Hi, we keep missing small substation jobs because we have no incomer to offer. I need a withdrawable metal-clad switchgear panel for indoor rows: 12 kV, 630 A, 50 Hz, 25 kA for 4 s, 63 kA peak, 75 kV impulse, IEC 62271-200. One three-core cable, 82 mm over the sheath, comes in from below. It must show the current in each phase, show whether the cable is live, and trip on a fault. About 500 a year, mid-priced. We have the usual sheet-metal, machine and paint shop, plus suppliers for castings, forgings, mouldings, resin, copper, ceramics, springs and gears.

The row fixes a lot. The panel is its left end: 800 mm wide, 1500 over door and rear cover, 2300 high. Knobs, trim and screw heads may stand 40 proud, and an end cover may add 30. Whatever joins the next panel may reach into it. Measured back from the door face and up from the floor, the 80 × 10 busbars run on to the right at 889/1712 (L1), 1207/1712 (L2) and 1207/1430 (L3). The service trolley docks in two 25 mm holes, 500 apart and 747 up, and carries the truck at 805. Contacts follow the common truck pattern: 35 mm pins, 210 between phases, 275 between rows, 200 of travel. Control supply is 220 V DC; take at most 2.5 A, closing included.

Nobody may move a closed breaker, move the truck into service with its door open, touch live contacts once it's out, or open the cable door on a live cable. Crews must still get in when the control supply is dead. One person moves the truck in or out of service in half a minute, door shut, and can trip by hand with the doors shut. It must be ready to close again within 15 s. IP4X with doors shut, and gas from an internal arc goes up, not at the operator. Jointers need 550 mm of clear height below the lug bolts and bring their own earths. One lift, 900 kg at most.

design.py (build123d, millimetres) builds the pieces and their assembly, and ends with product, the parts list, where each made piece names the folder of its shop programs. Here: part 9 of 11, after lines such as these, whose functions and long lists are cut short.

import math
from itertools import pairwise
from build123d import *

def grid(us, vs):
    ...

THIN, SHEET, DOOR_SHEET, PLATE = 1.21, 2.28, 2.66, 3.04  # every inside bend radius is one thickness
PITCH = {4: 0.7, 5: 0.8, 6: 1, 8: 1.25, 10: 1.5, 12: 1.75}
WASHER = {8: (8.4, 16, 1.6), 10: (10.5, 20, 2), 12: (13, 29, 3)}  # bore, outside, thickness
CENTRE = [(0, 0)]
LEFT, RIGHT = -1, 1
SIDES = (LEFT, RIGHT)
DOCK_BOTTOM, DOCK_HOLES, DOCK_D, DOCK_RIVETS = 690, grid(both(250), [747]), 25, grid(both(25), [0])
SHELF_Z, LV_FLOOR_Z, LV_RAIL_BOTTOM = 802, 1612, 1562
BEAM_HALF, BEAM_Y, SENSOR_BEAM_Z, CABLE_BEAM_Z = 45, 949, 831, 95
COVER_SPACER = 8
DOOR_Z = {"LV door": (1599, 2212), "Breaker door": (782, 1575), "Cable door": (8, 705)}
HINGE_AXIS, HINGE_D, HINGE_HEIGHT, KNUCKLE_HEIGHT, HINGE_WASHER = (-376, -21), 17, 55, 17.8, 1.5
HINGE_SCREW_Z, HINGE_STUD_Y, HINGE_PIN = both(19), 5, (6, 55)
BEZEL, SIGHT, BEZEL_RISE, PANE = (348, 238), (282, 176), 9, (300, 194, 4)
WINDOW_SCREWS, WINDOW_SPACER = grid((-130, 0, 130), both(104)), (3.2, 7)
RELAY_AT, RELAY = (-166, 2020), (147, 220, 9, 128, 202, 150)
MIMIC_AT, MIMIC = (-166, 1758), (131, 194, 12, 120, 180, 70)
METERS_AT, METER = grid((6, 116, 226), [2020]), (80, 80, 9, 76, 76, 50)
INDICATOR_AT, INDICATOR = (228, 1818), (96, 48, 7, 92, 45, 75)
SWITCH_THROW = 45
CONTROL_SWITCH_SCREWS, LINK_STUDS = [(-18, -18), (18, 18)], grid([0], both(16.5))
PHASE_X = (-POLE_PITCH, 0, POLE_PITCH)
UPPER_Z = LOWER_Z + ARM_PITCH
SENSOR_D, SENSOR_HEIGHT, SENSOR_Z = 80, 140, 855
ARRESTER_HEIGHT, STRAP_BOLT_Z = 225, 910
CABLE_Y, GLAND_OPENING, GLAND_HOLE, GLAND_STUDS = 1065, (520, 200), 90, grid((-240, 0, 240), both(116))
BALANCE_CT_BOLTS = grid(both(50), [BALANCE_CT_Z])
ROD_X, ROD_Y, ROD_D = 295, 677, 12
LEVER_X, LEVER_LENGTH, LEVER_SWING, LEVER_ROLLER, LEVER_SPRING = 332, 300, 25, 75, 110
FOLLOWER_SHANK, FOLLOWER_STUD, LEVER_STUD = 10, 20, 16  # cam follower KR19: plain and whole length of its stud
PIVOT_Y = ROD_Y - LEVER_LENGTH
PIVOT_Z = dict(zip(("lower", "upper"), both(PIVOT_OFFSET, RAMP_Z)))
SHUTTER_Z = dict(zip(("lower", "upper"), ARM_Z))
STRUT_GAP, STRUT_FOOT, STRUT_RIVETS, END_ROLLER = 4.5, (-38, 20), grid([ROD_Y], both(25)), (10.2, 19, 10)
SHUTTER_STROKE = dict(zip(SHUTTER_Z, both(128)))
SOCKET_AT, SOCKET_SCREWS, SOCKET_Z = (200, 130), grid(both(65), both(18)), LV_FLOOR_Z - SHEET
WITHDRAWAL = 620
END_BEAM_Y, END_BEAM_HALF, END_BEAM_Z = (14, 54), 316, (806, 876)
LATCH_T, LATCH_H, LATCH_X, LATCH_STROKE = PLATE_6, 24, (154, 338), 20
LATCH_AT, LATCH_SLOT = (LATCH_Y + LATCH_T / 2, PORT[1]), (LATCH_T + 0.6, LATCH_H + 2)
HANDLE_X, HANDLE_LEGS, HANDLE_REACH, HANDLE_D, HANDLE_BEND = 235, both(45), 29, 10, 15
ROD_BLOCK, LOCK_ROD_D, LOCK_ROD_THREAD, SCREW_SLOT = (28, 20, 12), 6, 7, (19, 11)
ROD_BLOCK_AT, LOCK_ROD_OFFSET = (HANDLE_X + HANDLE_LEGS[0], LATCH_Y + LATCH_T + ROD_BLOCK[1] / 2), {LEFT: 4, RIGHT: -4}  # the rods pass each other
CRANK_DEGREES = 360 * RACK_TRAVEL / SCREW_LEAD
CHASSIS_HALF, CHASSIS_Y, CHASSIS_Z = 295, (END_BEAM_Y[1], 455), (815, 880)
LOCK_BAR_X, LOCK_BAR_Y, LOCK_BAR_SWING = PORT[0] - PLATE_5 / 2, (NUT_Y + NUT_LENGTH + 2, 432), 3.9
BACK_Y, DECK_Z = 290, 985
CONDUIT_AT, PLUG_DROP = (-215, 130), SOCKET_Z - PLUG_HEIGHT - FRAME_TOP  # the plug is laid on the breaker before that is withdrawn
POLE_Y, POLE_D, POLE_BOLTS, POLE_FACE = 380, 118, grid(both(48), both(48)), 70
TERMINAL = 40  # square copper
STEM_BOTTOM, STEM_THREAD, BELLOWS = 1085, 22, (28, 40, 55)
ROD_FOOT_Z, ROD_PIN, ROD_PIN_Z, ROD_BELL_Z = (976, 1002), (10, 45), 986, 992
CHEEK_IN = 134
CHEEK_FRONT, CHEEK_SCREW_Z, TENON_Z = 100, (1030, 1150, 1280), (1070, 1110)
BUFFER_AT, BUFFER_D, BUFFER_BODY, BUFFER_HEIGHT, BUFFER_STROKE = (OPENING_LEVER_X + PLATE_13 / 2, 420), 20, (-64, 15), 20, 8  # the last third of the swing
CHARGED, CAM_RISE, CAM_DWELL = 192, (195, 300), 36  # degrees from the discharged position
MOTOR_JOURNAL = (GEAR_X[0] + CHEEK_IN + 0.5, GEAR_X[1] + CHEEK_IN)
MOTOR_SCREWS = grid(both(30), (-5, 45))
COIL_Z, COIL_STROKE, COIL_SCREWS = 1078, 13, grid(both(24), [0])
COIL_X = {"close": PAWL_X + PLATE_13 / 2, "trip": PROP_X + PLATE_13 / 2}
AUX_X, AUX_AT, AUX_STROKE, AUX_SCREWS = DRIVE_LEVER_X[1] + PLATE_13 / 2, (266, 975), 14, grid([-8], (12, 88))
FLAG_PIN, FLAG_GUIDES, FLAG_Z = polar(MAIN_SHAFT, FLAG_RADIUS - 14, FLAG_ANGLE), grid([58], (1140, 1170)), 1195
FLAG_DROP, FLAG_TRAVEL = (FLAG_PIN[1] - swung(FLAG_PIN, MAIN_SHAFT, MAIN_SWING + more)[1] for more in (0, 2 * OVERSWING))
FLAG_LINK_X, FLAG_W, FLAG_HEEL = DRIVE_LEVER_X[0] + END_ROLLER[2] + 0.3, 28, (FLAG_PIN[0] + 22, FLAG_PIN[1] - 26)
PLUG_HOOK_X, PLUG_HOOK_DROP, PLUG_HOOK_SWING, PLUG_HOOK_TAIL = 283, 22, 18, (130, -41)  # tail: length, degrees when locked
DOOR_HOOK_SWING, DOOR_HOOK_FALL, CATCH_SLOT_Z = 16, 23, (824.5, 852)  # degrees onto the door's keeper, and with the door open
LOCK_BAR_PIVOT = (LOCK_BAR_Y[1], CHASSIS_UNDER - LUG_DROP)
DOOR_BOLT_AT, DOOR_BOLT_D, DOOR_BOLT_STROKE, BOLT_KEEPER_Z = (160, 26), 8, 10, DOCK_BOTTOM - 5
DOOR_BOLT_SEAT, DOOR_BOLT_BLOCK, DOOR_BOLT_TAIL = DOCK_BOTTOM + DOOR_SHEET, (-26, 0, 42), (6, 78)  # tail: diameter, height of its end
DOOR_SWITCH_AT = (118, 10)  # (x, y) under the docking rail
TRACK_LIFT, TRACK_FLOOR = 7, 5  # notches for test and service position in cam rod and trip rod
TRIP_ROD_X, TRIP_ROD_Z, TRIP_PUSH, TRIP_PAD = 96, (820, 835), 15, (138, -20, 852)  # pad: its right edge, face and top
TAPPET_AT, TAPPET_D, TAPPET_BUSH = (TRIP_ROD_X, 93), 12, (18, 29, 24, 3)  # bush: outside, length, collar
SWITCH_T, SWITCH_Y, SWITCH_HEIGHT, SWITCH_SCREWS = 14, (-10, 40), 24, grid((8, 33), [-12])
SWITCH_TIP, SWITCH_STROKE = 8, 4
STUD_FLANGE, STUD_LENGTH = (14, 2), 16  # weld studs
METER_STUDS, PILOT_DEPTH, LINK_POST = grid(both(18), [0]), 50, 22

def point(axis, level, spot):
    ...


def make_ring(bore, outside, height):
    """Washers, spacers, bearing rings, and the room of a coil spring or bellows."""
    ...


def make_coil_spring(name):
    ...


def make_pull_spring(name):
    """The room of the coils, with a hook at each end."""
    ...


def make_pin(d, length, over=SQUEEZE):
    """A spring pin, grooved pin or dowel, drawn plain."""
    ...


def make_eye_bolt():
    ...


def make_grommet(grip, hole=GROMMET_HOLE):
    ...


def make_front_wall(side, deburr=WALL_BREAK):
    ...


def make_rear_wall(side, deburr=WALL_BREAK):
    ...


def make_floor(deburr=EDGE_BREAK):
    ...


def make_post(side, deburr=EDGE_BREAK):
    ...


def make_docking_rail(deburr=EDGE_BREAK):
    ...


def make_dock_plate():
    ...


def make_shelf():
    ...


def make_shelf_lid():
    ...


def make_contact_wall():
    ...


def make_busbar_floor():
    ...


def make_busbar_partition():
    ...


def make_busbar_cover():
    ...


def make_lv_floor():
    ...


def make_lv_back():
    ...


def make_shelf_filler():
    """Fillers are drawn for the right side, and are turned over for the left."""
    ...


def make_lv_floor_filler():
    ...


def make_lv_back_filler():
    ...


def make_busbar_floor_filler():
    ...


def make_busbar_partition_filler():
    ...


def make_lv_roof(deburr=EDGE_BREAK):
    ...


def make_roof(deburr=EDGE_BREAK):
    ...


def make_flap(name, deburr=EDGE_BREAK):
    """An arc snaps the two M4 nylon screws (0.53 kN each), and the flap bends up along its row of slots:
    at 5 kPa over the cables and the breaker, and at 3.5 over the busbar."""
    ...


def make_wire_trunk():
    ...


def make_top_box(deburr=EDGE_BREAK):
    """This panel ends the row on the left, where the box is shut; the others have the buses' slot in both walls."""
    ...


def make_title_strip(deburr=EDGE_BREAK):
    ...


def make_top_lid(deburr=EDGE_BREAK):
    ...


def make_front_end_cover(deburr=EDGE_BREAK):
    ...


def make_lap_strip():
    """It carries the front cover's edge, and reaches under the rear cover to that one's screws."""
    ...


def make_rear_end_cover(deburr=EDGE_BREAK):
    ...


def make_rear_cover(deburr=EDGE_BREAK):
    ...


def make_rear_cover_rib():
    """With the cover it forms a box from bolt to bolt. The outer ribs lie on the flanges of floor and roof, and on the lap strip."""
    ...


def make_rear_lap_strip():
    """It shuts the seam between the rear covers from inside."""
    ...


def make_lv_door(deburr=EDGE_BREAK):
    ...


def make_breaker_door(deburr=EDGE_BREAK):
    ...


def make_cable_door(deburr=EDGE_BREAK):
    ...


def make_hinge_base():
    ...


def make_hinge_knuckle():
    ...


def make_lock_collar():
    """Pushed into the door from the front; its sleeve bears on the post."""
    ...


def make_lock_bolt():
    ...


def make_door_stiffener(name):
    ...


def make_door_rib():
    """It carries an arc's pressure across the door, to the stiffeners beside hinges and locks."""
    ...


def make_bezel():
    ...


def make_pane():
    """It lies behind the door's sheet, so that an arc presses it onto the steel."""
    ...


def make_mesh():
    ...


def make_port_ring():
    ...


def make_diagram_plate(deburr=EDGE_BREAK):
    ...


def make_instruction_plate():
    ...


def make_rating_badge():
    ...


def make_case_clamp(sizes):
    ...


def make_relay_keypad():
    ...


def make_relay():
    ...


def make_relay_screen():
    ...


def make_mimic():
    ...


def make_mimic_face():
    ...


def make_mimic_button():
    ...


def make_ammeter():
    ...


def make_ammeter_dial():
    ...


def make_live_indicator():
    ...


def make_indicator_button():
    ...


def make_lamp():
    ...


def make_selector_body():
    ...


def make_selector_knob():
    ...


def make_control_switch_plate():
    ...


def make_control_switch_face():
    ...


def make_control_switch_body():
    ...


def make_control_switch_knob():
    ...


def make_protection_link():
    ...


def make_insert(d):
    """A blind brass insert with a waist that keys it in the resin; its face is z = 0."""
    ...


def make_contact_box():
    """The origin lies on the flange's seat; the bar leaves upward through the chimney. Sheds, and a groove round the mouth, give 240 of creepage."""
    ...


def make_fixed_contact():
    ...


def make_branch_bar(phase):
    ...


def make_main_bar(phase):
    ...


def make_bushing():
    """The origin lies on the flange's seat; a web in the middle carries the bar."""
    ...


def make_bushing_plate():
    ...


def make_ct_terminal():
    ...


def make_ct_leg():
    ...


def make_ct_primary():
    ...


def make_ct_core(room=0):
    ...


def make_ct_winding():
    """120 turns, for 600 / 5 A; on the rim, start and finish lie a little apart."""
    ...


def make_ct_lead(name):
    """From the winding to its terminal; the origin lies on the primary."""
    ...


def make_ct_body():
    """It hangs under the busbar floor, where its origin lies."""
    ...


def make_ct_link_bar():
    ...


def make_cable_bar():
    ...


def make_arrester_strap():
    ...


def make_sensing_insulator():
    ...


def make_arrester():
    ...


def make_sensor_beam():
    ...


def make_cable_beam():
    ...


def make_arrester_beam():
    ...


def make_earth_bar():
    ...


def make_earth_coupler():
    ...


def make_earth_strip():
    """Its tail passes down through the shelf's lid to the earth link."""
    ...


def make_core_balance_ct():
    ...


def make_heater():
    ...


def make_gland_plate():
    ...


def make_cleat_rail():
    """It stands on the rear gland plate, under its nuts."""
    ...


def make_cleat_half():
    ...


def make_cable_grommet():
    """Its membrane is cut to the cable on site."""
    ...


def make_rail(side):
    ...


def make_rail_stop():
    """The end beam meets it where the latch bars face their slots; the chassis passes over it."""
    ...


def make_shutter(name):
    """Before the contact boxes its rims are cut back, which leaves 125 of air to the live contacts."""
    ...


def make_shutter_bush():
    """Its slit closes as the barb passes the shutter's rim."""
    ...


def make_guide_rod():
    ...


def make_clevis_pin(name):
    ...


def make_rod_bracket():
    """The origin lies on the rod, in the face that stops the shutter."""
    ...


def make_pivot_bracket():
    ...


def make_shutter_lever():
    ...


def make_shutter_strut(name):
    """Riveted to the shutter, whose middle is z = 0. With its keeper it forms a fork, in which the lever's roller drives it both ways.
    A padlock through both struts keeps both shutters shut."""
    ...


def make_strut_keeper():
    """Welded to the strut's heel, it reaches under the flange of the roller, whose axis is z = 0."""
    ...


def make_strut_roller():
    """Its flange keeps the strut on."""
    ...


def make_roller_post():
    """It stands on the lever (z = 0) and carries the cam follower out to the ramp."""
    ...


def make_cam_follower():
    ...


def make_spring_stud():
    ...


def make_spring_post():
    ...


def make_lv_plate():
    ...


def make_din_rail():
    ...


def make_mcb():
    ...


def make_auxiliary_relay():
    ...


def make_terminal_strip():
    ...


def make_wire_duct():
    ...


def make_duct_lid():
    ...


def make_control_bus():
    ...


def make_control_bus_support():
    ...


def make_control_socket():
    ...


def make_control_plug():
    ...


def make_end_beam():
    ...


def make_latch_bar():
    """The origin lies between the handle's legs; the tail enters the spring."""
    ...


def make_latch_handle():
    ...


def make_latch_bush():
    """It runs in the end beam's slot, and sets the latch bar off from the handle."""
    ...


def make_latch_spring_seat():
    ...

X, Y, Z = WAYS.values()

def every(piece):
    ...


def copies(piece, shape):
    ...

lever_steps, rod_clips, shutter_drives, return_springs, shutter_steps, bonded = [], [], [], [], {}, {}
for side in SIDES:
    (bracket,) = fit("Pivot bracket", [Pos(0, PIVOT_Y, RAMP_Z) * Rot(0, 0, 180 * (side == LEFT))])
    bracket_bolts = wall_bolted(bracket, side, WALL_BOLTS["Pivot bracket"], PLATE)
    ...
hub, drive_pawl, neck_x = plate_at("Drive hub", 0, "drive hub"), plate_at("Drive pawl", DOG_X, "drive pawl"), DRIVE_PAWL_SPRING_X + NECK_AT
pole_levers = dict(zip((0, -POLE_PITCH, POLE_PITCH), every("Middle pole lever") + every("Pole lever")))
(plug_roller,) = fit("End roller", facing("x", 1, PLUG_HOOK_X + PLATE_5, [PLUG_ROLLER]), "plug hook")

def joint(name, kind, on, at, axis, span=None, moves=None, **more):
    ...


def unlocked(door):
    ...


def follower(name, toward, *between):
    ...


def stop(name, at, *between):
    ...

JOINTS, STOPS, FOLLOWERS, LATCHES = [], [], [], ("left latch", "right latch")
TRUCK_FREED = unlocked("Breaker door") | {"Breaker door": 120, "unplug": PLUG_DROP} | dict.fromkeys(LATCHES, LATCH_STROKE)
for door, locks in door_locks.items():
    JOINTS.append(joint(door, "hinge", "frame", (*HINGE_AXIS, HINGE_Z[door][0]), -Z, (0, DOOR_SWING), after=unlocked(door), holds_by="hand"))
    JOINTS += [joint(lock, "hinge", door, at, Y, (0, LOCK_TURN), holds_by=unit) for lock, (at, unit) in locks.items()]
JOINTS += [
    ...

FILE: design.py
    joint("emergency trip", "slide", "end beam", (TRIP_ROD_X, END_BEAM_Y[0], sum(TRIP_ROD_Z) / 2), Y, (0, TRIP_PUSH)),
    joint("trip tappet", "slide", "truck", (*TAPPET_AT, CHASSIS_Z[1]), Z, (0, TRACK_LIFT + 0.1)),
    joint("door switch", "slide", "frame", (*DOOR_SWITCH_AT, DOCK_BOTTOM - SWITCH_T / 2), Y, (1 - SWITCH_STROKE, 1)),
    joint("position flag", "slide", "truck", (FLAG_LINK_X, *FLAG_GUIDES[0]), Z, (-FLAG_TRAVEL, 0)),
    joint("lock bar", "hinge", "truck", (LOCK_BAR_X, *LOCK_BAR_PIVOT), X, (0, LOCK_BAR_SWING)),
    joint("buffer", "slide", "truck", (*BUFFER_AT, CHASSIS_Z[1]), Z, (0, BUFFER_STROKE)),
    joint("door bolt", "slide", "frame", (*DOOR_BOLT_AT, DOOR_BOLT_SEAT), Z, (0, DOOR_BOLT_STROKE)),
    joint("door release", "slide", "frame", (*DOOR_BOLT_AT, SHELF_Z), Z, (0, DOOR_BOLT_STROKE), holds_by="hand",
          after=TRUCK_FREED | {"withdraw": WITHDRAWAL, "door bolt": DOOR_BOLT_STROKE}),  # the bolt that it lifts goes ahead
    *(joint(f"{name} button", "slide", "truck", (x, CHEEK_FRONT, COIL_Z), Y, (0, COIL_STROKE)) for name, x in COIL_X.items())]
for k, (side, latch) in enumerate(zip(SIDES, LATCHES)):
    JOINTS.append(joint(latch, "slide", "end beam", (side * HANDLE_X, *LATCH_AT), -X * side, (0, LATCH_STROKE)))
    STOPS += [stop(latch, at, f"Latch bush-{2 * k + 1}", "End beam-1") for at in (0, LATCH_STROKE)]
for name, z in SHUTTER_Z.items():
    JOINTS.append(joint(f"{name} shutter", "slide", "frame", (ROD_X, ROD_Y, z), Z, sorted((0, SHUTTER_STROKE[name]))))
for side, name, arm, roller, _ in shutter_drives:
    JOINTS.append(joint(arm, "hinge", "frame", (side * LEVER_X, PIVOT_Y, PIVOT_Z[name]), X if name == "upper" else -X, (0, LEVER_SWING + 0.2)))
    FOLLOWERS.append(follower(arm, -1, roller, every("Shutter ramp")[side == RIGHT]))
FOLLOWERS += [follower(f"{name} shutter", -1, f"{name.title()} strut-1", roller) for side, name, _, _, roller in shutter_drives if side == LEFT]

FOLLOWERS += [follower("closing block", -1, "Closing block-1", "Cam rod-1"), follower("trip tappet", -1, "Trip tappet-1", "Trip rod-1"),
              follower("door switch", -1, "Switch plunger-4", "Bolt keeper-1"), follower("drive pawl", -1, drive_pawl, "Drive dog-1", "Stop pin-1"),
              follower("pawl", -1, "Closing pawl-1", "Close button-1"), follower("main shaft", -1, "Cam roller-1", "Closing cam-1", "Trip prop-1"),
              follower("prop", 1, "Trip prop-1", "Cam roller-1", "Trip button-1", "Trip tappet-1"),
              follower("auxiliary plunger", -1, "Auxiliary plunger-1", "Drive lever-2"),
              follower("test switch", -1, "Switch plunger-1", "Cam rod-1"), follower("service switch", -1, "Switch plunger-2", "Cam rod-1"),
              follower("charge switch", -1, "Switch plunger-3", "Spring crank-1"), follower("charge flag", -1, "Charge flag-1", "Hold arm-1"),
              follower("counter", -1, "Counter feeler-1", "Flag arm-1"), follower("plug hook", -1, plug_roller, "Push plate-1"),
              follower("door hook", 1, "Door hook-1", "Chassis-1", "Hook keeper-1"), follower("lock bar", 1, "Lock bar-1", "Lift pin-1", "Lock wheel-1"),
              follower("buffer", 1, "Buffer plunger-1", "Opening lever-1"), follower("position flag", -1, "Position flag-1", every("Lever pin")[-1])]
STOPS += [stop("plug hook", -PLUG_HOOK_SWING, "Plug hook-1", "LV floor-1"), stop("door hook", DOOR_HOOK_FALL, "Door hook-1", "End beam-1"),
          stop("emergency trip", 0, every("Collar pin")[-1], "End beam-1"), stop("emergency trip", TRIP_PUSH, "Trip rod-1", "End beam-1"),
          stop("door release", 0, "Release rod-1", "Shelf-1"), stop("door release", DOOR_BOLT_STROKE, "Release rod-1", "Release pin-1"),
          stop("withdraw", 0, "End beam-1", "Rail stop-1")]
for k, x in enumerate(PHASE_X, 1):
    JOINTS += [joint(f"pusher {k}", "slide", "truck", (x, POLE_Y, DECK_Z), Z, (0, 15.5)),
               joint(f"wipe {k}", "slide", f"pusher {k}", (x, POLE_Y, ROD_PIN_Z), Z, (-5, 0), f"contact {k}")]
    FOLLOWERS += [follower(f"pusher {k}", -1, f"Pusher-{k}", pole_levers[x]), follower(f"wipe {k}", 1, f"Contact tip-{2 * k}", f"Contact tip-{2 * k - 1}")]

UNLOCKED = unlocked("LV door") | unlocked("Breaker door") | unlocked("Cable door")
SHOW = [{"move": move, "seconds": seconds} for seconds, move in (
    (0.2, UNLOCKED),
    (0.9, dict.fromkeys(DOOR_Z, 125)),
    (0.2, dict.fromkeys(LATCHES, LATCH_STROKE) | {"unplug": PLUG_DROP}),
    (1.0, {"withdraw": WITHDRAWAL}),
    (0.8, {"withdraw": 0}),
    (0.2, dict.fromkeys([*LATCHES, "unplug"], 0)),
    (0.7, dict.fromkeys(DOOR_Z, 0)),
    (0.2, dict.fromkeys(UNLOCKED, 0)),
    (0.9, {"crank": CRANK_DEGREES, "charge": CHARGED}),
    (0.2, {"control switch": SWITCH_THROW, "close button": COIL_STROKE}),
    (0.3, {"closing stroke": CAM_RISE[1] + 5 - CHARGED}),
    (0.2, {"control switch": 0, "close button": 0, "closing stroke": 360 - CHARGED}),
    (0.2, {"control switch": -SWITCH_THROW, "trip button": COIL_STROKE}),
    (0.1, {"control switch": 0, "trip button": 0}))]


# ---------------------------------------------------------------- Bill of materials
def made(name, material, finish, **more):
    return {name: {"folder": name.lower().replace(" ", "_"), "material": material, "finish": finish, **more}}


def bought(name, what, finish=None, material=None, grams=None, **more):
    given = {"finish": finish, "material": material, "grams": grams}
    return {name: {"bought": what, **{key: value for key, value in given.items() if value}, **more}}


def thread(male, d, axis, start, end, spots=CENTRE, pitch=None):
    return [{"male": male, "d": d, "pitch": pitch or PITCH[d], "from": list(point(axis, start, spot)), "to": list(point(axis, end, spot))} for spot in spots]


COATED = "galvanised steel DX51D"
GROOVED, CASE_STEEL = "free-cutting steel 11SMnPb30", "case-hardening steel 16MnCr5"
ZINC, GREY, NAVY, EPOXY, BLACK = "zinc steel", "#a4a59d paint", "#262833 paint", "#8c2a1c plastic", "#1b1b1d plastic"
PIECES = {
    **made("Floor", COATED, ZINC),
    **made("Left front wall", COATED, ZINC),
    **made("Right front wall", COATED, ZINC),
    **made("Left rear wall", COATED, ZINC),
    **made("Right rear wall", COATED, ZINC),
    **made("Left post", COATED, ZINC),
    **made("Right post", COATED, ZINC),
    **made("Docking rail", COATED, ZINC),
    **made("Dock plate", COATED, ZINC),
    **made("Shelf", COATED, ZINC),
    **made("Shelf lid", COATED, ZINC),
    **made("Contact wall", COATED, ZINC),
    **made("Busbar floor", COATED, ZINC),
    **made("Busbar partition", COATED, ZINC),
    **made("Busbar cover", COATED, ZINC),
    **made("LV floor", COATED, ZINC),
    **made("LV back", COATED, ZINC),
    **made("LV roof", COATED, ZINC),
    **made("Roof", COATED, ZINC),
    **made("Breaker flap", COATED, ZINC),
    **made("Busbar flap", COATED, ZINC),
    **made("Cable flap", COATED, ZINC),
    **made("Wire trunk", COATED, ZINC),
    **made("Sensor beam", COATED, ZINC),
    **made("Cable beam", COATED, ZINC),
    **made("Arrester beam", COATED, ZINC),
    **made("Top box", "steel DC01", GREY),
    **made("Title strip", "steel DC01", NAVY),
    **made("Top lid", "steel DC01", GREY),
    **made("Front end cover", COATED, ZINC),
    **made("Lap strip", COATED, ZINC),
    **made("Rear end cover", COATED, ZINC),
    **made("Rear cover", "steel DC01", GREY),
    **bought("Lifting eye", "lifting eye bolt M12", ZINC, "steel C45", 110, threads=thread(True, 12, "z", 0, -20)),
    **bought("Cover spacer", "spacer sleeve 8.4 x 16 x 8", ZINC, "mild steel S235", 9),
    **bought("Grommet", "open grommet 40 for 2 mm sheet", "black rubber", "rubber EPDM", 5),
    **bought("Shelf grommet", "open grommet 40 for 3 mm sheet", "black rubber", "rubber EPDM", 5),
    **bought("Roof grommet", "open grommet 40 for 4 mm sheet", "black rubber", "rubber EPDM", 6),
    **made("LV door", "steel DC01", GREY),
    **made("Breaker door", "steel DC01", GREY),
    **made("Cable door", "steel DC01", GREY),
    **made("LV door stiffener", "steel DC01", GREY),
    **made("Breaker door stiffener", "steel DC01", GREY),
    **made("Cable door stiffener", "steel DC01", GREY),
    **bought("Hinge base", "cabinet hinge 55, frame half", "black paint", "zinc", 110,
             threads=thread(False, 5, "y", 21, 10, grid([0], HINGE_SCREW_Z))),
    **bought("Hinge knuckle", "cabinet hinge 55, door half", "black paint", "zinc", 30, threads=thread(True, 6, "x", 10, 20, [(HINGE_STUD_Y, 0)])),
    **bought("Hinge washer", "thrust washer 6 x 17 x 1.5", ZINC, "mild steel S235", 2),
    **bought("Hinge pin", "grooved pin ISO 8745, 6 x 55", ZINC, GROOVED, 12),
    **bought("Lock collar", "push-in quarter-turn lock 20, with T-head", "black paint", "zinc", 55),
    **bought("Lock bolt", "push-in quarter-turn lock 20, with T-head", "black paint", "steel C45", 26),
    **made("Window bezel", "ABS V0", "#2b2e3a plastic"),
    **bought("Pane", "toughened glass pane 300 x 194 x 4", "clear", "glass", 580),
    **made("Window mesh", "steel DC01", "#d9dad6 paint"),
    **made("Port ring", "stainless steel 304", "stainless steel"),
    **made("Diagram plate", "aluminium 5052-H32", "#c9c8bf paint"),
    **bought("Instruction plate", "self-adhesive instruction plate 131 x 210", "#c08f0a plastic", "PVC", 19),
    **made("Rating badge", "acrylic", "#23252c plastic"),
    **bought("Protection relay", "feeder protection relay 220 V DC 10 W, 5 A inputs", "#43464e plastic", "ABS V0", 2600),
    **bought("Relay screen", "feeder protection relay 220 V DC 10 W, 5 A inputs", "#5f6076 plastic", "PC", 3),
    **bought("Relay keypad", "feeder protection relay 220 V DC 10 W, 5 A inputs", "#a6a6a4 plastic", "PC", 10),
    **bought("Relay clamp", "panel clip frame 128 x 202", ZINC, "mild steel S235", 200),
    **bought("Mimic display", "switch state display with heater control 220 V 8 W", BLACK, "ABS V0", 750),
    **bought("Mimic face", "switch state display with heater control 220 V 8 W", "#c4c7cb plastic", "PC", 25),
    **bought("Mimic button", "switch state display with heater control 220 V 8 W", "#ad0f1c plastic", "PC", 0.3),
    **bought("Mimic clamp", "panel clip frame 120 x 180", BLACK, "PA6", 30),
    **bought("Ammeter", "moving-iron ammeter 80 x 80, 600/5 A", BLACK, "ABS V0", 230),
    **bought("Ammeter dial", "moving-iron ammeter 80 x 80, 600/5 A", "#bccad2 plastic", "PC", 6),
    **bought("Ammeter clamp", "panel clip frame 76 x 76", BLACK, "PA6", 15),
    **bought("Live indicator", "live-line indicator 96 x 48 with interlock contact, 220 V 2 W", BLACK, "ABS V0", 200),
    **bought("Indicator button", "live-line indicator 96 x 48 with interlock contact, 220 V 2 W", "chrome", "stainless steel 304", 9),
    **bought("Indicator clamp", "panel clip frame 92 x 45", BLACK, "PA6", 14),
    **bought("Amber lamp", "LED pilot lamp 22 mm amber 220 V 2 W", "#e08a0c plastic", "PC V0", 25, threads=thread(True, 22, "y", 0, 20, pitch=1.5)),
    **bought("Green lamp", "LED pilot lamp 22 mm green 220 V 2 W", "#0c8a45 plastic", "PC V0", 25, threads=thread(True, 22, "y", 0, 20, pitch=1.5)),
    **bought("Red lamp", "LED pilot lamp 22 mm red 220 V 2 W", "#ad0f1c plastic", "PC V0", 25, threads=thread(True, 22, "y", 0, 20, pitch=1.5)),
    **bought("Selector body", "selector switch 22 mm 220 V 10 A", "chrome", "zinc", 60, threads=thread(True, 22, "y", 0, 20, pitch=1.5)),
    **bought("Selector knob", "selector switch 22 mm 220 V 10 A", BLACK, "PA6", 8),
    **bought("Control switch body", "cam switch contact block 220 V 20 A", "grey plastic", "PA6 V0", 170),
    **bought("Control switch plate", "clip-on cam switch head 48 x 48", BLACK, "PA6", 16),
    **bought("Control switch face", "clip-on cam switch head 48 x 48", "#c4c7cb plastic", "PC", 2),
    **bought("Control switch knob", "clip-on cam switch head 48 x 48", BLACK, "PA6", 12),
    **bought("Protection link", "trip circuit isolating link 220 V 10 A", "#d3bfa6 plastic", "PC V0", 35,
             threads=thread(True, 8, "y", 0, LINK_POST, LINK_STUDS)),
    **made("Contact box", "cast epoxy", EPOXY),
    **made("Wall bushing", "cast epoxy", EPOXY),
    **made("Bushing plate", "stainless steel 304", "stainless steel"),
    **made("Insert M5", "brass C360", "brass"),
    **made("Insert M8", "brass C360", "brass"),
    **made("Insert M10", "brass C360", "brass"),
    **made("Insert M12", "brass C360", "brass"),
    **made("Fixed contact", "copper ETP", "silver"),
    **made("Main bar L1", "copper ETP", "copper"),
    **made("Main bar L2", "copper ETP", "copper"),
    **made("Main bar L3", "copper ETP", "copper"),
    **made("Branch bar L1", "copper ETP", "copper"),
    **made("Branch bar L2", "copper ETP", "copper"),
    **made("Branch bar L3", "copper ETP", "copper"),
    **made("CT body", "cast epoxy", EPOXY),
    **made("CT terminal", "copper ETP", "silver"),
    **made("CT leg", "copper ETP", "copper"),
    **made("CT primary", "copper ETP", "copper"),
    **made("CT core", "grain-oriented electrical steel", "steel"),
    **made("CT winding", "copper winding", "copper"),
    **made("Long CT lead", "copper ETP", "copper"),
    **made("Short CT lead", "copper ETP", "copper"),
    **made("CT link bar", "copper ETP", "copper"),
    **made("Cable bar", "copper ETP", "copper"),
    **made("Arrester strap", "copper ETP", "copper"),
    **made("Earth bar", "copper ETP", "copper"),
    **made("Earth strip", "copper ETP", "copper"),
    **bought("Sensing insulator", "capacitive sensing post insulator 12 kV, 80 x 140", EPOXY, "cast epoxy", 1000,
             threads=thread(False, 12, "z", 0, 24) + thread(False, 12, "z", SENSOR_HEIGHT, SENSOR_HEIGHT - 24)),
    **bought("Surge arrester", "zinc-oxide surge arrester 17 kV 5 kA", "#8a3b2e plastic", "cast epoxy", 1600,
             threads=thread(True, 10, "z", 0, -18) + thread(True, 10, "z", ARRESTER_HEIGHT, ARRESTER_HEIGHT + 18)),
    **bought("Core-balance CT", "core-balance current transformer 50/1 A, window 110", BLACK, "cast epoxy", 4200,
             threads=thread(False, 8, "y", BEAM_Y - CABLE_Y, BEAM_Y - CABLE_Y + 16, [(x, 0) for x, _ in BALANCE_CT_BOLTS])),
    **bought("Heater", "finned anti-condensation heater 230 V 100 W with thermal cut-out", "aluminium", "aluminium 6063-T6", 300),
    **made("Gland plate", "aluminium 5052-H32", "aluminium"),
    **bought("Cable grommet", "membrane cable grommet 90 for 3 mm sheet", "black rubber", "rubber EPDM", 30),
    **made("Left rail", "mild steel S235", ZINC),
    **made("Right rail", "mild steel S235", ZINC),
    **made("Lower shutter", "steel DC01", "#d4491c paint"),
    **made("Upper shutter", "steel DC01", "#d8b511 paint"),
    **bought("Shutter bush", "slit clip bearing 12 x 15 x 10 for 2 mm sheet", "white plastic", "acetal (POM)", 1),
    **made("Guide rod", "free-cutting steel 11SMnPb30", ZINC),
    **made("Rod bracket", "mild steel S235", ZINC),
    **made("Pivot bracket", "mild steel S235", ZINC),
    **made("Shutter lever", "mild steel S235", ZINC),
    **made("Lower strut", "mild steel S235", ZINC),
    **made("Upper strut", "mild steel S235", ZINC),
    **made("Strut keeper", "mild steel S235", ZINC),
    **made("End roller", "acetal (POM)", "white plastic"),
    **made("Pivot pin", "free-cutting steel 11SMnPb30", ZINC),
    **made("Lever pin", "free-cutting steel 11SMnPb30", ZINC),
    **made("Roller post", "free-cutting steel 11SMnPb30", ZINC),
    **bought("Cam follower", "cam follower KR19", "steel", "bearing steel 100Cr6", 29, threads=thread(True, 8, "z", -FOLLOWER_SHANK, -FOLLOWER_STUD)),
    **made("Spring stud", "free-cutting steel 11SMnPb30", ZINC),
    **made("Spring post", "free-cutting steel 11SMnPb30", ZINC),
    **made("Shutter spring", "spring steel", "blackened steel"),
    **made("LV plate", COATED, ZINC),
    **bought("DIN rail", "slotted DIN rail 35 x 7.5", ZINC, "steel DC01", 170),
    **bought("Wire duct", "slotted wiring duct 40 x 50", "grey plastic", "PVC", 150),
    **bought("Duct lid", "clip-on duct lid 40", "grey plastic", "PVC", 55),
    **bought("Miniature breaker", "clip-on miniature circuit breaker, two poles, 250 V 6 A", "white plastic", "PA6 V0", 230),
    **bought("Auxiliary relay", "auxiliary relay 220 V DC 1 W, 1 make and 1 break, on a clip-on socket", "grey plastic", "PA6 V0", 95),
    **bought("Terminal strip", "twenty clip-on terminal blocks 4 mm2, the first three earthed to the rail", "grey plastic", "PA6 V0", 95),
    **bought("Control socket", "58-pin control socket", "#33465c plastic", "PA6-GF30 V0", 350, threads=thread(False, 5, "z", 0, -12, SOCKET_SCREWS)),
    **bought("Control plug", "58-pin control plug with locking clip and interlock stud", "#33465c plastic", "PA6-GF30 V0", 500),
    **made("Control bus", "copper ETP", "copper"),
    **bought("Control bus clamp", "eight-way control bus clip block with tap terminals", BLACK, "bakelite", 260),
    **made("End beam", "structural steel S355", ZINC),
    **made("Latch bar", "mild steel S235", ZINC),
    **made("Latch handle", "mild steel S235", "chrome"),
    **made("Latch bush", "free-cutting steel 11SMnPb30", ZINC),
    **made("Latch spring", "spring steel", "blackened steel"),
    **made("Spring seat", "mild steel S235", ZINC),
    **made("Lead screw", "steel C45", "blackened steel"),
    **made("Lead nut", "bronze CuSn12", "bronze"),
    **made("Screw bearing", "bronze CuSn12", "bronze"),
    **made("Screw collar", "free-cutting steel 11SMnPb30", ZINC),
    **made("Chassis", "mild steel S235", ZINC),
    **made("Wheel", "steel C45", ZINC),
    **made("Wheel axle", "steel C45", ZINC),
    **made("Earth shoe", "copper CuCr1Zr", "silver"),
    **made("Left frame side", "mild steel S235", "#c9cbc8 paint"),
    **made("Right frame side", "mild steel S235", "#c9cbc8 paint"),
    **made("Frame back", "mild steel S235", "#c9cbc8 paint"),
    **made("Fascia", "steel DC01", "#17181a paint"),
    **made("Shutter ramp", "mild steel S235", ZINC),
    **bought("Conduit gland", "conduit gland M32", BLACK, "PA6", 35, threads=thread(True, 32, "z", 0, -13, pitch=1.5)),
    **made("Pole housing", "cast epoxy", EPOXY),
    **made("Upper terminal", "copper ETP", "silver", threads=thread(False, 12, "z", UPPER_Z - TERMINAL / 2, UPPER_Z + 2)),
    **made("Lower terminal", "copper ETP", "silver"),
    **made("Ceramic tube", "ceramic Al2O3", "white plastic"),
    **made("Upper cap", "nickel alloy Kovar", "steel"),
    **made("Lower cap", "nickel alloy Kovar", "steel"),
    **made("Fixed stem", "copper OFHC", "copper", threads=thread(True, 12, "z", UPPER_Z - TERMINAL / 2, UPPER_Z - 2)),
    **made("Moving stem", "copper OFHC", "copper", threads=thread(False, 12, "z", STEM_BOTTOM, STEM_BOTTOM + 22)),
    **made("Contact tip", "copper-chromium contact", "copper"),
    **made("Vapour shield", "stainless steel 304", "stainless steel"),
    **made("Bellows", "stainless steel 316L", "stainless steel"),
    **made("Bottle cushion", "silicone", "grey rubber"),
    **made("Stem guide", "PTFE", "white plastic"),
    **bought("Contact band", "louvred sliding contact band 22 x 25, 800 A", "silver", "beryllium copper", 12),
    **made("Pull rod", "cast epoxy", EPOXY),
    **made("Pull rod stud", "steel C45", ZINC, threads=thread(True, 12, "z", STEM_BOTTOM, STEM_BOTTOM + 17)),
    **made("Pull rod foot", "steel C45", ZINC),
    **made("Pusher", "steel C45", "blackened steel"),
    **made("Contact spring", "spring steel", "blackened steel"),
    **made("Pusher bush", "acetal (POM)", "white plastic"),
    **made("Contact arm", "copper ETP", "silver"),
    **made("Arm sleeve", "cast epoxy", EPOXY),
    **made("Tulip finger", "copper ETP", "silver"),
    **made("Tulip cage", "stainless steel 304", "stainless steel"),
    **bought("Garter spring", "garter spring clip 6 x 62, wire 1.2, 50 free, 50 N fitted", "stainless steel", "stainless spring steel 301", 18),
    **made("Left cheek", "mild steel S235", ZINC),
    **made("Right cheek", "mild steel S235", ZINC),
    **made("Main shaft", "alloy steel 42CrMo4", "blackened steel"),
    **made("Pole lever", "steel C45", "blackened steel"),
    **made("Drive lever", "steel C45", "blackened steel"),
    **made("Opening lever", "steel C45", "blackened steel"),
    **made("Opening pin", "steel C45", "blackened steel"),
    **made("Opening spring", "spring steel", "blackened steel"),
    **made("Roller pin", CASE_STEEL, "steel"),
    **made("Cam roller", "bearing steel 100Cr6", "steel"),
    **made("Cam shaft", "steel C45", "blackened steel"),
    **made("Closing cam", "steel C45", "blackened steel"),
    **made("Spring crank", "steel C45", "blackened steel"),
    **made("Crank pin", "steel C45", "blackened steel"),
    **made("Closing spring", "spring steel", "blackened steel"),
    **made("Spring anchor", "alloy steel 42CrMo4", "blackened steel"),
    **made("Hold arm", "steel C45", "blackened steel"),
    **made("Closing pawl", "steel C45", "blackened steel"),
    **made("Trip prop", "steel C45", "blackened steel"),
    **made("Latch axle", CASE_STEEL, "steel"),
    **made("Long sleeve", "free-cutting steel 11SMnPb30", ZINC),
    **made("Short sleeve", "free-cutting steel 11SMnPb30", ZINC),
    **made("Pawl spring", "spring steel", "blackened steel"),
    **made("Prop spring", "spring steel", "blackened steel"),
    **made("Charging wheel", "steel C45", "blackened steel"),
    **made("Motor pinion", "steel C45", "blackened steel"),
    **made("Hand lever", "mild steel S235", ZINC),
    **made("Coil plate", "mild steel S235", ZINC),
    **made("Position flag", "mild steel S235", "#1f9a48 paint"),
    **made("Flag keeper", "mild steel S235", "#1f9a48 paint"),
    **bought("Charging motor", "suppressed DC gear motor with backstop, 220 V 70 W, 16 rpm, 20 N m", "black paint", "aluminium A380", 2600,
             threads=thread(False, 5, "x", 0, 12, MOTOR_SCREWS)),
    **bought("Motor shaft", "suppressed DC gear motor with backstop, 220 V 70 W, 16 rpm, 20 N m", "steel", "steel C45", 70,
             threads=thread(False, 6, "x", MOTOR_JOURNAL[0], MOTOR_JOURNAL[0] + 14)),
    **bought("Release coil", "push solenoid 220 V DC 250 W pulse, with return spring and button", ZINC, "mild steel S235", 260),
    **bought("Close button", "push solenoid 220 V DC 250 W pulse, with return spring and button", "#0c8a45 plastic", "mild steel S235", 50),
    **bought("Trip button", "push solenoid 220 V DC 250 W pulse, with return spring and button", "#ad0f1c plastic", "mild steel S235", 50),
    **bought("Auxiliary switch", "auxiliary switch with sprung plunger, 2 make and 2 break, 220 V 10 A", "grey plastic", "PC V0", 260,
             threads=thread(False, 5, "x", CHEEK_IN - AUX_X, CHEEK_IN - AUX_X - 12, AUX_SCREWS)),
    **bought("Auxiliary plunger", "auxiliary switch with sprung plunger, 2 make and 2 break, 220 V 10 A", ZINC, "mild steel S235", 26),
    **made("Cam rod", "mild steel S235", ZINC),
    **made("Switch bracket", "mild steel S235", ZINC),
    **bought("Limit switch", "limit switch with sprung plunger, 2 change-over, 220 V 10 A", BLACK, "bakelite", 40),
    **bought("Switch plunger", "limit switch with sprung plunger, 2 change-over, 220 V 10 A", "steel", "stainless steel 304", 7),
    **made("Tie bar", "steel DC01", GREY),
    **bought("Tie mount", "self-adhesive cable tie mount 28 x 28", "white plastic", "PA6 V0", 2),
    **bought("Loom clip", "P-clip 22", BLACK, "PA6 V0", 4),
    **bought("Earth link clip", "P-clip 16", BLACK, "PA6 V0", 3),
    **bought("Chassis grommet", "push-in grommet 20 for 4.8 mm plate", "black rubber", "rubber EPDM", 2),
    **bought("Weld stud M6", "flanged earthing weld stud M6 x 14", "copper", "mild steel S235", 5, threads=thread(True, 6, "z", STUD_FLANGE[1], STUD_LENGTH)),
    **made("Charge flag", "mild steel S235", "#d8b511 paint"),
    **made("Flag spacer", "free-cutting steel 11SMnPb30", ZINC),
    **made("Left sleeve", "free-cutting steel 11SMnPb30", ZINC),
    **made("Lifting bar", "mild steel S235", ZINC),
    **made("Plug hook", "mild steel S235", ZINC),
    **made("Plug hook bracket", "mild steel S235", ZINC),
    **made("Push plate", "mild steel S235", ZINC),
    **made("Door hook", "steel C45", "blackened steel"),
    **made("Hook lug", "mild steel S235", ZINC),
    **made("Hook spring", "spring steel", "blackened steel"),
    **made("Hook keeper", "steel DC01", GREY),
    **made("Bolt keeper", "steel DC01", GREY),
    **made("Cleat rail", COATED, ZINC),
    **made("Flywheel", "steel C45", "blackened steel"),
    **made("Lock wheel", "steel C45", "blackened steel"),
    **made("Lock bar", "steel C45", "blackened steel"),
    **made("Closing block", "mild steel S235", ZINC),
    **made("Trip rod", "mild steel S235", "blackened steel"),
    **made("Trip rod spring", "spring steel", "blackened steel"),
    **made("Trip tappet", "free-cutting steel 11SMnPb30", ZINC),
    **made("Flag arm", "mild steel S235", ZINC),
    **made("Middle pole lever", "steel C45", "blackened steel"),
    **made("Arm seal", "silicone", "grey rubber"),
    **made("Strut roller", "bronze CuSn12", "bronze"),
    **made("Tulip ring", "stainless steel 304", "stainless steel"),
    **made("Door rib", "steel DC01", GREY),
    **made("Rear cover rib", "steel DC01", GREY),
    **made("Rear lap strip", "steel DC01", GREY),
    **made("Shelf filler", COATED, ZINC),
    **made("LV floor filler", COATED, ZINC),
    **made("LV back filler", COATED, ZINC),
    **made("Busbar floor filler", COATED, ZINC),
    **made("Busbar partition filler", COATED, ZINC),
    **made("Earth coupler", "copper ETP", "copper"),
    **made("Rail stop", "mild steel S235", ZINC),
    **made("Rod block", "mild steel S235", ZINC,
           threads=thread(False, 5, "x", -ROD_BLOCK[0] / 2, LOCK_ROD_THREAD + 1.5 - ROD_BLOCK[0] / 2, [(LOCK_ROD_OFFSET[RIGHT], 0)])),
    **made("Left lock rod", "free-cutting steel 11SMnPb30", ZINC, threads=thread(True, 5, "z", 0, -LOCK_ROD_THREAD)),
    **made("Right lock rod", "free-cutting steel 11SMnPb30", ZINC, threads=thread(True, 5, "z", 0, -LOCK_ROD_THREAD)),
    **made("Release rod", "free-cutting steel 11SMnPb30", ZINC),
    **made("Drive hub", "steel C45", "blackened steel"),
    **made("Drive dog", "steel C45", "blackened steel"),
    **made("Drive pawl", "steel C45", "blackened steel"),
    **made("Drive pawl pin", "steel C45", "blackened steel"),
    **made("Drive pawl spring", "spring steel", "blackened steel"),
    **bought("Tappet bush", "flanged sintered bronze bush 12 x 18 x 32", "bronze", "bronze CuSn12", 36),
    **bought("Anti-pump relay", "flange relay 220 V DC 2 W, 1 make and 1 break, 10 A", "grey plastic", "PA6 V0", 120),
    **bought("Tie saddle", "stud-mounted cable tie saddle M6", "white plastic", "PA6 V0", 2),
    **bought("Window spacer", "spacer sleeve 3.2 x 7 x 4", ZINC, "mild steel S235", 1),
    **bought("Wipe shim", "shim ring DIN 988, 12 x 18 x 1", "steel", "spring steel", 1),
    **bought("Guide pin", "grooved pin ISO 8745, 6 x 16", "steel", GROOVED, 4),
    **bought("Opening buffer", "hydraulic shock absorber M20 x 1.5 with sprung plunger, stroke 8, 40 J", "blackened steel", "steel C45", 130,
             threads=thread(True, BUFFER_D, "z", *BUFFER_BODY, pitch=1.5)),
    **bought("Buffer plunger", "hydraulic shock absorber M20 x 1.5 with sprung plunger, stroke 8, 40 J", "steel", "steel C45", 17),
    **bought("Cleat half", "two-bolt cable cleat 75 to 90, one half", BLACK, "PA6-GF30 V0", 240),
    **bought("Bolt solenoid", "locking solenoid 220 V DC 8 W with through plunger, sprung shut", ZINC, "mild steel S235", 280,
             threads=thread(False, 5, "z", 0, 8, COIL_SCREWS)),
    **bought("Door bolt", "locking solenoid 220 V DC 8 W with through plunger, sprung shut", "steel", "mild steel S235", 39),
    **bought("Counter", "five-digit stroke counter with sprung plunger", BLACK, "ABS V0", 70),
    **bought("Counter feeler", "five-digit stroke counter with sprung plunger", "steel", "stainless steel 304", 12),
    **bought("Bearing 6006 inner", "BEARING 6006"),
    **bought("Bearing 6006 outer", "BEARING 6006"),
    **bought("Backstop inner", "sprag freewheel bearing 25 x 52 x 15, 85 N m", "steel", "bearing steel 100Cr6", 45),
    **bought("Backstop outer", "sprag freewheel bearing 25 x 52 x 15, 85 N m", "steel", "bearing steel 100Cr6", 95),
    **bought("Freewheel inner", "sprag freewheel bearing 30 x 62 x 16, 138 N m", "steel", "bearing steel 100Cr6", 75),
    **bought("Freewheel outer", "sprag freewheel bearing 30 x 62 x 16, 138 N m", "steel", "bearing steel 100Cr6", 145),
    **bought("Hub bush", "wrapped bronze bush 18 x 20 x 20", "bronze", "bronze CuSn12", 10),
    **bought("Needle bearing 14", "drawn-cup needle bearing HK 1412", "steel", "bearing steel 100Cr6", 11),
    **bought("Needle bearing 25", "drawn-cup needle bearing HK 2512", "steel", "bearing steel 100Cr6", 20),
    **bought("Cross pin 8", "heavy-duty coiled pin ISO 8748, 8 x 50", "blackened steel", "spring steel", 16),
    **bought("Cross pin 6", "heavy-duty coiled pin ISO 8748, 6 x 40", "blackened steel", "spring steel", 7),
    **bought("Collar pin", "heavy-duty coiled pin ISO 8748, 5 x 30", "blackened steel", "spring steel", 4),
    **bought("Release pin", "heavy-duty coiled pin ISO 8748, 3 x 10", "blackened steel", "spring steel", 0.5),
    **bought("Pull rod pin", "hardened dowel pin ISO 8734, 10 x 45", "steel", "bearing steel 100Cr6", 27),
    **bought("Pole pin", "centre-grooved pin ISO 8742, 12 x 35", "steel", GROOVED, 31),
    **bought("Lift pin", "grooved pin ISO 8745, 12 x 60", "steel", GROOVED, 53),
    **bought("Stop pin", "grooved pin ISO 8745, 12 x 80", "steel", GROOVED, 71),
    **bought("Short neck pin", "grooved pin with neck DIN 1469, 4 x 20", "steel", GROOVED, 2),
    **bought("Long neck pin", "grooved pin with neck DIN 1469, 4 x 30", "steel", GROOVED, 3),
    **bought("Bolt M8x12", "ISO4017 M8x12"),
    **bought("Bolt M8x16", "ISO4017 M8x16"),
    **bought("Bolt M8x20", "ISO4017 M8x20"),
    **bought("Bolt M8x25", "ISO4017 M8x25"),
    **bought("Bolt M10x20", "ISO4017 M10x20"),
    **bought("Bolt M10x25", "ISO4017 M10x25"),
    **bought("Bolt M12x25", "ISO4017 M12x25"),
    **bought("Bolt M12x30", "ISO4017 M12x30"),
    **bought("Bolt M12x40", "ISO4017 M12x40"),
    **bought("Nylon screw M4x10", "nylon pan head screw M4 x 10", "white plastic", "PA6", 0.3, threads=thread(True, 4, "z", 0, -10)),
    **bought("Cap screw M5x12", "ISO4762 M5x12"),
    **bought("Cap screw M5x20", "ISO4762 M5x20"),
    **bought("Cap screw M5x40", "ISO4762 M5x40"),
    **bought("Cap screw M6x12", "ISO4762 M6x12"),
    **bought("Cap screw M6x16", "ISO4762 M6x16"),
    **bought("Cap screw M8x16", "ISO4762 M8x16", ZINC),
    **bought("Cap screw M12x60", "ISO4762 M12x60"),
    **bought("Cap screw M12x140", "ISO4762 M12x140"),
    **bought("Pan screw M5x10", "ISO7045 M5x10"),
    **bought("Window screw", "TAPPING 2.9x13"),
    **bought("Nut M6", "ISO4032 M6"),
    **bought("Nut M8", "ISO4032 M8"),
    **bought("Nut M10", "ISO4032 M10"),
    **bought("Nut M12", "ISO4032 M12"),
    **bought("Lock nut M8", "ISO7040 M8"),
    **bought("Lock nut M10", "ISO7040 M10"),
    **bought("Thin nut M20", "ISO4035 M20x1.5"),
    **bought("Ring nut M22", "thin lock nut M22 x 1.5", ZINC, "mild steel S235", 9, threads=thread(False, 22, "z", 0, 5, pitch=1.5)),
    **bought("Lock nut M32", "gland lock nut M32 x 1.5", BLACK, "PA6", 4, threads=thread(False, 32, "z", 0, 6, pitch=1.5)),
    **bought("Clinch nut M4", "CLINCH M4"),
    **bought("Clinch nut M5", "CLINCH M5"),
    **bought("Clinch nut M8", "self-clinching nut M8", ZINC, "mild steel S235", 4, threads=thread(False, 8, "z", 5.5, -1.4)),
    **bought("Clinch nut M10", "self-clinching nut M10", ZINC, "mild steel S235", 10, threads=thread(False, 10, "z", 6.7, -2.2)),
    **bought("Clinch stud M6", "STUD M6x16"),
    **bought("Clinch stud M8", "STUD M8x20"),
    **bought("Washer M8", "ISO7089 M8"),
    **bought("Pinion washer", "large washer ISO 7093 M6", ZINC, "mild steel S235", 3),
    **bought("Conical washer M12", "conical spring washer DIN 6796 M12", ZINC, "spring steel", 12),
    **bought("Narrow washer M12", "conical spring washer 13 x 24 x 3", ZINC, "spring steel", 7),
    **bought("E-clip 8", "DIN6799 8"),
    **bought("E-clip 10", "DIN6799 10"),
    **bought("E-clip 12", "DIN6799 12"),
    **bought("Dock rivet", "RIVET 8x4.94"),
    **bought("Strut rivet", "RIVET 4x5.32"),
    **bought("Plate rivet", "RIVET 4x3.87", "blackened steel"),
}

if __name__ == "__main__":
    assembly = Compound(children=[
        *copies("Floor", make_floor()),  # Floor
        *copies("Left front wall", make_front_wall(LEFT)),  # Left front wall
        *copies("Right front wall", make_front_wall(RIGHT)),  # Right front wall
        *copies("Left rear wall", make_rear_wall(LEFT)),  # Left rear wall
        *copies("Right rear wall", make_rear_wall(RIGHT)),  # Right rear wall
        *copies("Left post", make_post(LEFT)),  # Left post
        *copies("Right post", make_post(RIGHT)),  # Right post
        *copies("Docking rail", make_docking_rail()),  # Docking rail
        *copies("Dock plate", make_dock_plate()),  # Dock plate
        *copies("Shelf", make_shelf()),  # Shelf
        *copies("Shelf lid", make_shelf_lid()),  # Shelf lid
        *copies("Contact wall", make_contact_wall()),  # Contact wall
        *copies("Busbar floor", make_busbar_floor()),  # Busbar floor
        *copies("Busbar partition", make_busbar_partition()),  # Busbar partition
        *copies("Busbar cover", make_busbar_cover()),  # Busbar cover
        *copies("LV floor", make_lv_floor()),  # LV floor
        *copies("LV back", make_lv_back()),  # LV back
        *copies("Shelf filler", make_shelf_filler()),  # Shelf filler
        *copies("LV floor filler", make_lv_floor_filler()),  # LV floor filler
        *copies("LV back filler", make_lv_back_filler()),  # LV back filler
        *copies("Busbar floor filler", make_busbar_floor_filler()),  # Busbar floor filler
        *copies("Busbar partition filler", make_busbar_partition_filler()),  # Busbar partition filler
        *copies("LV roof", make_lv_roof()),  # LV roof
        *copies("Roof", make_roof()),  # Roof
        *copies("Breaker flap", make_flap("Breaker flap")),  # Breaker flap
        *copies("Busbar flap", make_flap("Busbar flap")),  # Busbar flap
        *copies("Cable flap", make_flap("Cable flap")),  # Cable flap
        *copies("Wire trunk", make_wire_trunk()),  # Wire trunk
        *copies("Sensor beam", make_sensor_beam()),  # Sensor beam
        *copies("Cable beam", make_cable_beam()),  # Cable beam
        *copies("Arrester beam", make_arrester_beam()),  # Arrester beam
        *copies("Top box", make_top_box()),  # Top box
        *copies("Title strip", make_title_strip()),  # Title strip
        *copies("Top lid", make_top_lid()),  # Top lid
        *copies("Front end cover", make_front_end_cover()),  # Front end cover
        *copies("Lap strip", make_lap_strip()),  # Lap strip
        *copies("Rear end cover", make_rear_end_cover()),  # Rear end cover
        *copies("Rear cover", make_rear_cover()),  # Rear cover
        *copies("Rear cover rib", make_rear_cover_rib()),  # Rear cover rib
        *copies("Rear lap strip", make_rear_lap_strip()),  # Rear lap strip
        *copies("Lifting eye", make_eye_bolt()),  # Lifting eye
        *copies("Cover spacer", make_ring(*WASHER[8][:2], COVER_SPACER)),  # Cover spacer
        *copies("Grommet", make_grommet(SHEET)),  # Grommet
        *copies("Shelf grommet", make_grommet(PLATE)),  # Shelf grommet
        *copies("Roof grommet", make_grommet(2 * SHEET)),  # Roof grommet
        *copies("LV door", make_lv_door()),  # LV door

        *copies("Breaker door", make_breaker_door()),  # Breaker door
        *copies("Cable door", make_cable_door()),  # Cable door
        *copies("LV door stiffener", make_door_stiffener("LV door")),  # LV door stiffener
        *copies("Breaker door stiffener", make_door_stiffener("Breaker door")),  # Breaker door stiffener
        *copies("Cable door stiffener", make_door_stiffener("Cable door")),  # Cable door stiffener
        *copies("Door rib", make_door_rib()),  # Door rib
        *copies("Hinge base", make_hinge_base()),  # Hinge base
        *copies("Hinge knuckle", make_hinge_knuckle()),  # Hinge knuckle
        *copies("Hinge washer", make_ring(HINGE_PIN[0] + 0.1, HINGE_D, HINGE_WASHER)),  # Hinge washer
        *copies("Hinge pin", make_pin(*HINGE_PIN)),  # Hinge pin
        *copies("Lock collar", make_lock_collar()),  # Lock collar
        *copies("Lock bolt", make_lock_bolt()),  # Lock bolt
        *copies("Window bezel", make_bezel()),  # Window bezel
        *copies("Pane", make_pane()),  # Pane
        *copies("Window mesh", make_mesh()),  # Window mesh
        *copies("Window spacer", make_ring(*WINDOW_SPACER, PANE[2])),  # Window spacer
        *copies("Port ring", make_port_ring()),  # Port ring
        *copies("Diagram plate", make_diagram_plate()),  # Diagram plate
        *copies("Instruction plate", make_instruction_plate()),  # Instruction plate
        *copies("Rating badge", make_rating_badge()),  # Rating badge
        *copies("Protection relay", make_relay()),  # Protection relay
        *copies("Relay screen", make_relay_screen()),  # Relay screen
        *copies("Relay keypad", make_relay_keypad()),  # Relay keypad
        *copies("Relay clamp", make_case_clamp(RELAY)),  # Relay clamp
        *copies("Mimic display", make_mimic()),  # Mimic display
        *copies("Mimic face", make_mimic_face()),  # Mimic face
        *copies("Mimic button", make_mimic_button()),  # Mimic button
        *copies("Mimic clamp", make_case_clamp(MIMIC)),  # Mimic clamp
        *copies("Ammeter", make_ammeter()),  # Ammeter
        *copies("Ammeter dial", make_ammeter_dial()),  # Ammeter dial
        *copies("Ammeter clamp", make_case_clamp(METER)),  # Ammeter clamp
        *copies("Live indicator", make_live_indicator()),  # Live indicator
        *copies("Indicator button", make_indicator_button()),  # Indicator button
        *copies("Indicator clamp", make_case_clamp(INDICATOR)),  # Indicator clamp
        *copies("Amber lamp", make_lamp()),  # Amber lamp
        *copies("Green lamp", make_lamp()),  # Green lamp
        *copies("Red lamp", make_lamp()),  # Red lamp
        *copies("Selector body", make_selector_body()),  # Selector body
        *copies("Selector knob", make_selector_knob()),  # Selector knob
        *copies("Control switch body", make_control_switch_body()),  # Control switch body
        *copies("Control switch plate", make_control_switch_plate()),  # Control switch plate
        *copies("Control switch face", make_control_switch_face()),  # Control switch face
        *copies("Control switch knob", make_control_switch_knob()),  # Control switch knob
        *copies("Protection link", make_protection_link()),  # Protection link
        *copies("Contact box", make_contact_box()),  # Contact box
        *copies("Wall bushing", make_bushing()),  # Wall bushing
        *copies("Bushing plate", make_bushing_plate()),  # Bushing plate
        *copies("Insert M5", make_insert(5)),  # Insert M5
        *copies("Insert M8", make_insert(8)),  # Insert M8
        *copies("Insert M10", make_insert(10)),  # Insert M10
        *copies("Insert M12", make_insert(12)),  # Insert M12
        *copies("Fixed contact", make_fixed_contact()),  # Fixed contact
        *copies("Main bar L1", make_main_bar(0)),  # Main bar L1
        *copies("Main bar L2", make_main_bar(1)),  # Main bar L2
        *copies("Main bar L3", make_main_bar(2)),  # Main bar L3
        *copies("Branch bar L1", make_branch_bar(0)),  # Branch bar L1
        *copies("Branch bar L2", make_branch_bar(1)),  # Branch bar L2
        *copies("Branch bar L3", make_branch_bar(2)),  # Branch bar L3
        *copies("CT body", make_ct_body()),  # CT body
        *copies("CT terminal", make_ct_terminal()),  # CT terminal
        *copies("CT leg", make_ct_leg()),  # CT leg
        *copies("CT primary", make_ct_primary()),  # CT primary
        *copies("CT core", make_ct_core()),  # CT core
        *copies("CT winding", make_ct_winding()),  # CT winding
        *copies("Long CT lead", make_ct_lead("Long CT lead")),  # Long CT lead
        *copies("Short CT lead", make_ct_lead("Short CT lead")),  # Short CT lead
        *copies("CT link bar", make_ct_link_bar()),  # CT link bar
        *copies("Cable bar", make_cable_bar()),  # Cable bar
        *copies("Arrester strap", make_arrester_strap()),  # Arrester strap
        *copies("Earth bar", make_earth_bar()),  # Earth bar
        *copies("Earth coupler", make_earth_coupler()),  # Earth coupler
        *copies("Earth strip", make_earth_strip()),  # Earth strip
        *copies("Sensing insulator", make_sensing_insulator()),  # Sensing insulator
        *copies("Surge arrester", make_arrester()),  # Surge arrester
        *copies("Core-balance CT", make_core_balance_ct()),  # Core-balance CT
        *copies("Heater", make_heater()),  # Heater
        *copies("Gland plate", make_gland_plate()),  # Gland plate
        *copies("Cable grommet", make_cable_grommet()),  # Cable grommet
        *copies("Cleat rail", make_cleat_rail()),  # Cleat rail
        *copies("Cleat half", make_cleat_half()),  # Cleat half
        *copies("Left rail", make_rail(LEFT)),  # Left rail
        *copies("Right rail", make_rail(RIGHT)),  # Right rail
        *copies("Rail stop", make_rail_stop()),  # Rail stop
        *copies("Lower shutter", make_shutter("lower")),  # Lower shutter
        *copies("Upper shutter", make_shutter("upper")),  # Upper shutter
        *copies("Shutter bush", make_shutter_bush()),  # Shutter bush
        *copies("Guide rod", make_guide_rod()),  # Guide rod
        *copies("Rod bracket", make_rod_bracket()),  # Rod bracket
        *copies("Pivot bracket", make_pivot_bracket()),  # Pivot bracket
        *copies("Shutter lever", make_shutter_lever()),  # Shutter lever
        *copies("Lower strut", make_shutter_strut("lower")),  # Lower strut
        *copies("Upper strut", make_shutter_strut("upper")),  # Upper strut
        *copies("End roller", make_ring(*END_ROLLER)),  # End roller
        *copies("Strut roller", make_strut_roller()),  # Strut roller
        *copies("Strut keeper", make_strut_keeper()),  # Strut keeper
        *copies("Pivot pin", make_clevis_pin("Pivot pin")),  # Pivot pin
        *copies("Lever pin", make_clevis_pin("Lever pin")),  # Lever pin
        *copies("Roller post", make_roller_post()),  # Roller post
        *copies("Cam follower", make_cam_follower()),  # Cam follower
        *copies("Spring stud", make_spring_stud()),  # Spring stud
        *copies("Spring post", make_spring_post()),  # Spring post
        *copies("Shutter spring", make_pull_spring("Shutter spring")),  # Shutter spring
        *copies("LV plate", make_lv_plate()),  # LV plate
        *copies("DIN rail", make_din_rail()),  # DIN rail
        *copies("Wire duct", make_wire_duct()),  # Wire duct
        *copies("Duct lid", make_duct_lid()),  # Duct lid
        *copies("Miniature breaker", make_mcb()),  # Miniature breaker
        *copies("Auxiliary relay", make_auxiliary_relay()),  # Auxiliary relay
        *copies("Terminal strip", make_terminal_strip()),  # Terminal strip
        *copies("Control socket", make_control_socket()),  # Control socket
        *copies("Control plug", make_control_plug()),  # Control plug
        *copies("Control bus", make_control_bus()),  # Control bus
        *copies("Control bus clamp", make_control_bus_support()),  # Control bus clamp
        *copies("End beam", make_end_beam()),  # End beam
        *copies("Latch bar", make_latch_bar()),  # Latch bar
        *copies("Latch handle", make_latch_handle()),  # Latch handle
        *copies("Latch bush", make_latch_bush()),  # Latch bush
        *copies("Latch spring", make_coil_spring("Latch spring")),  # Latch spring
        *copies("Spring seat", make_latch_spring_seat()),  # Spring seat
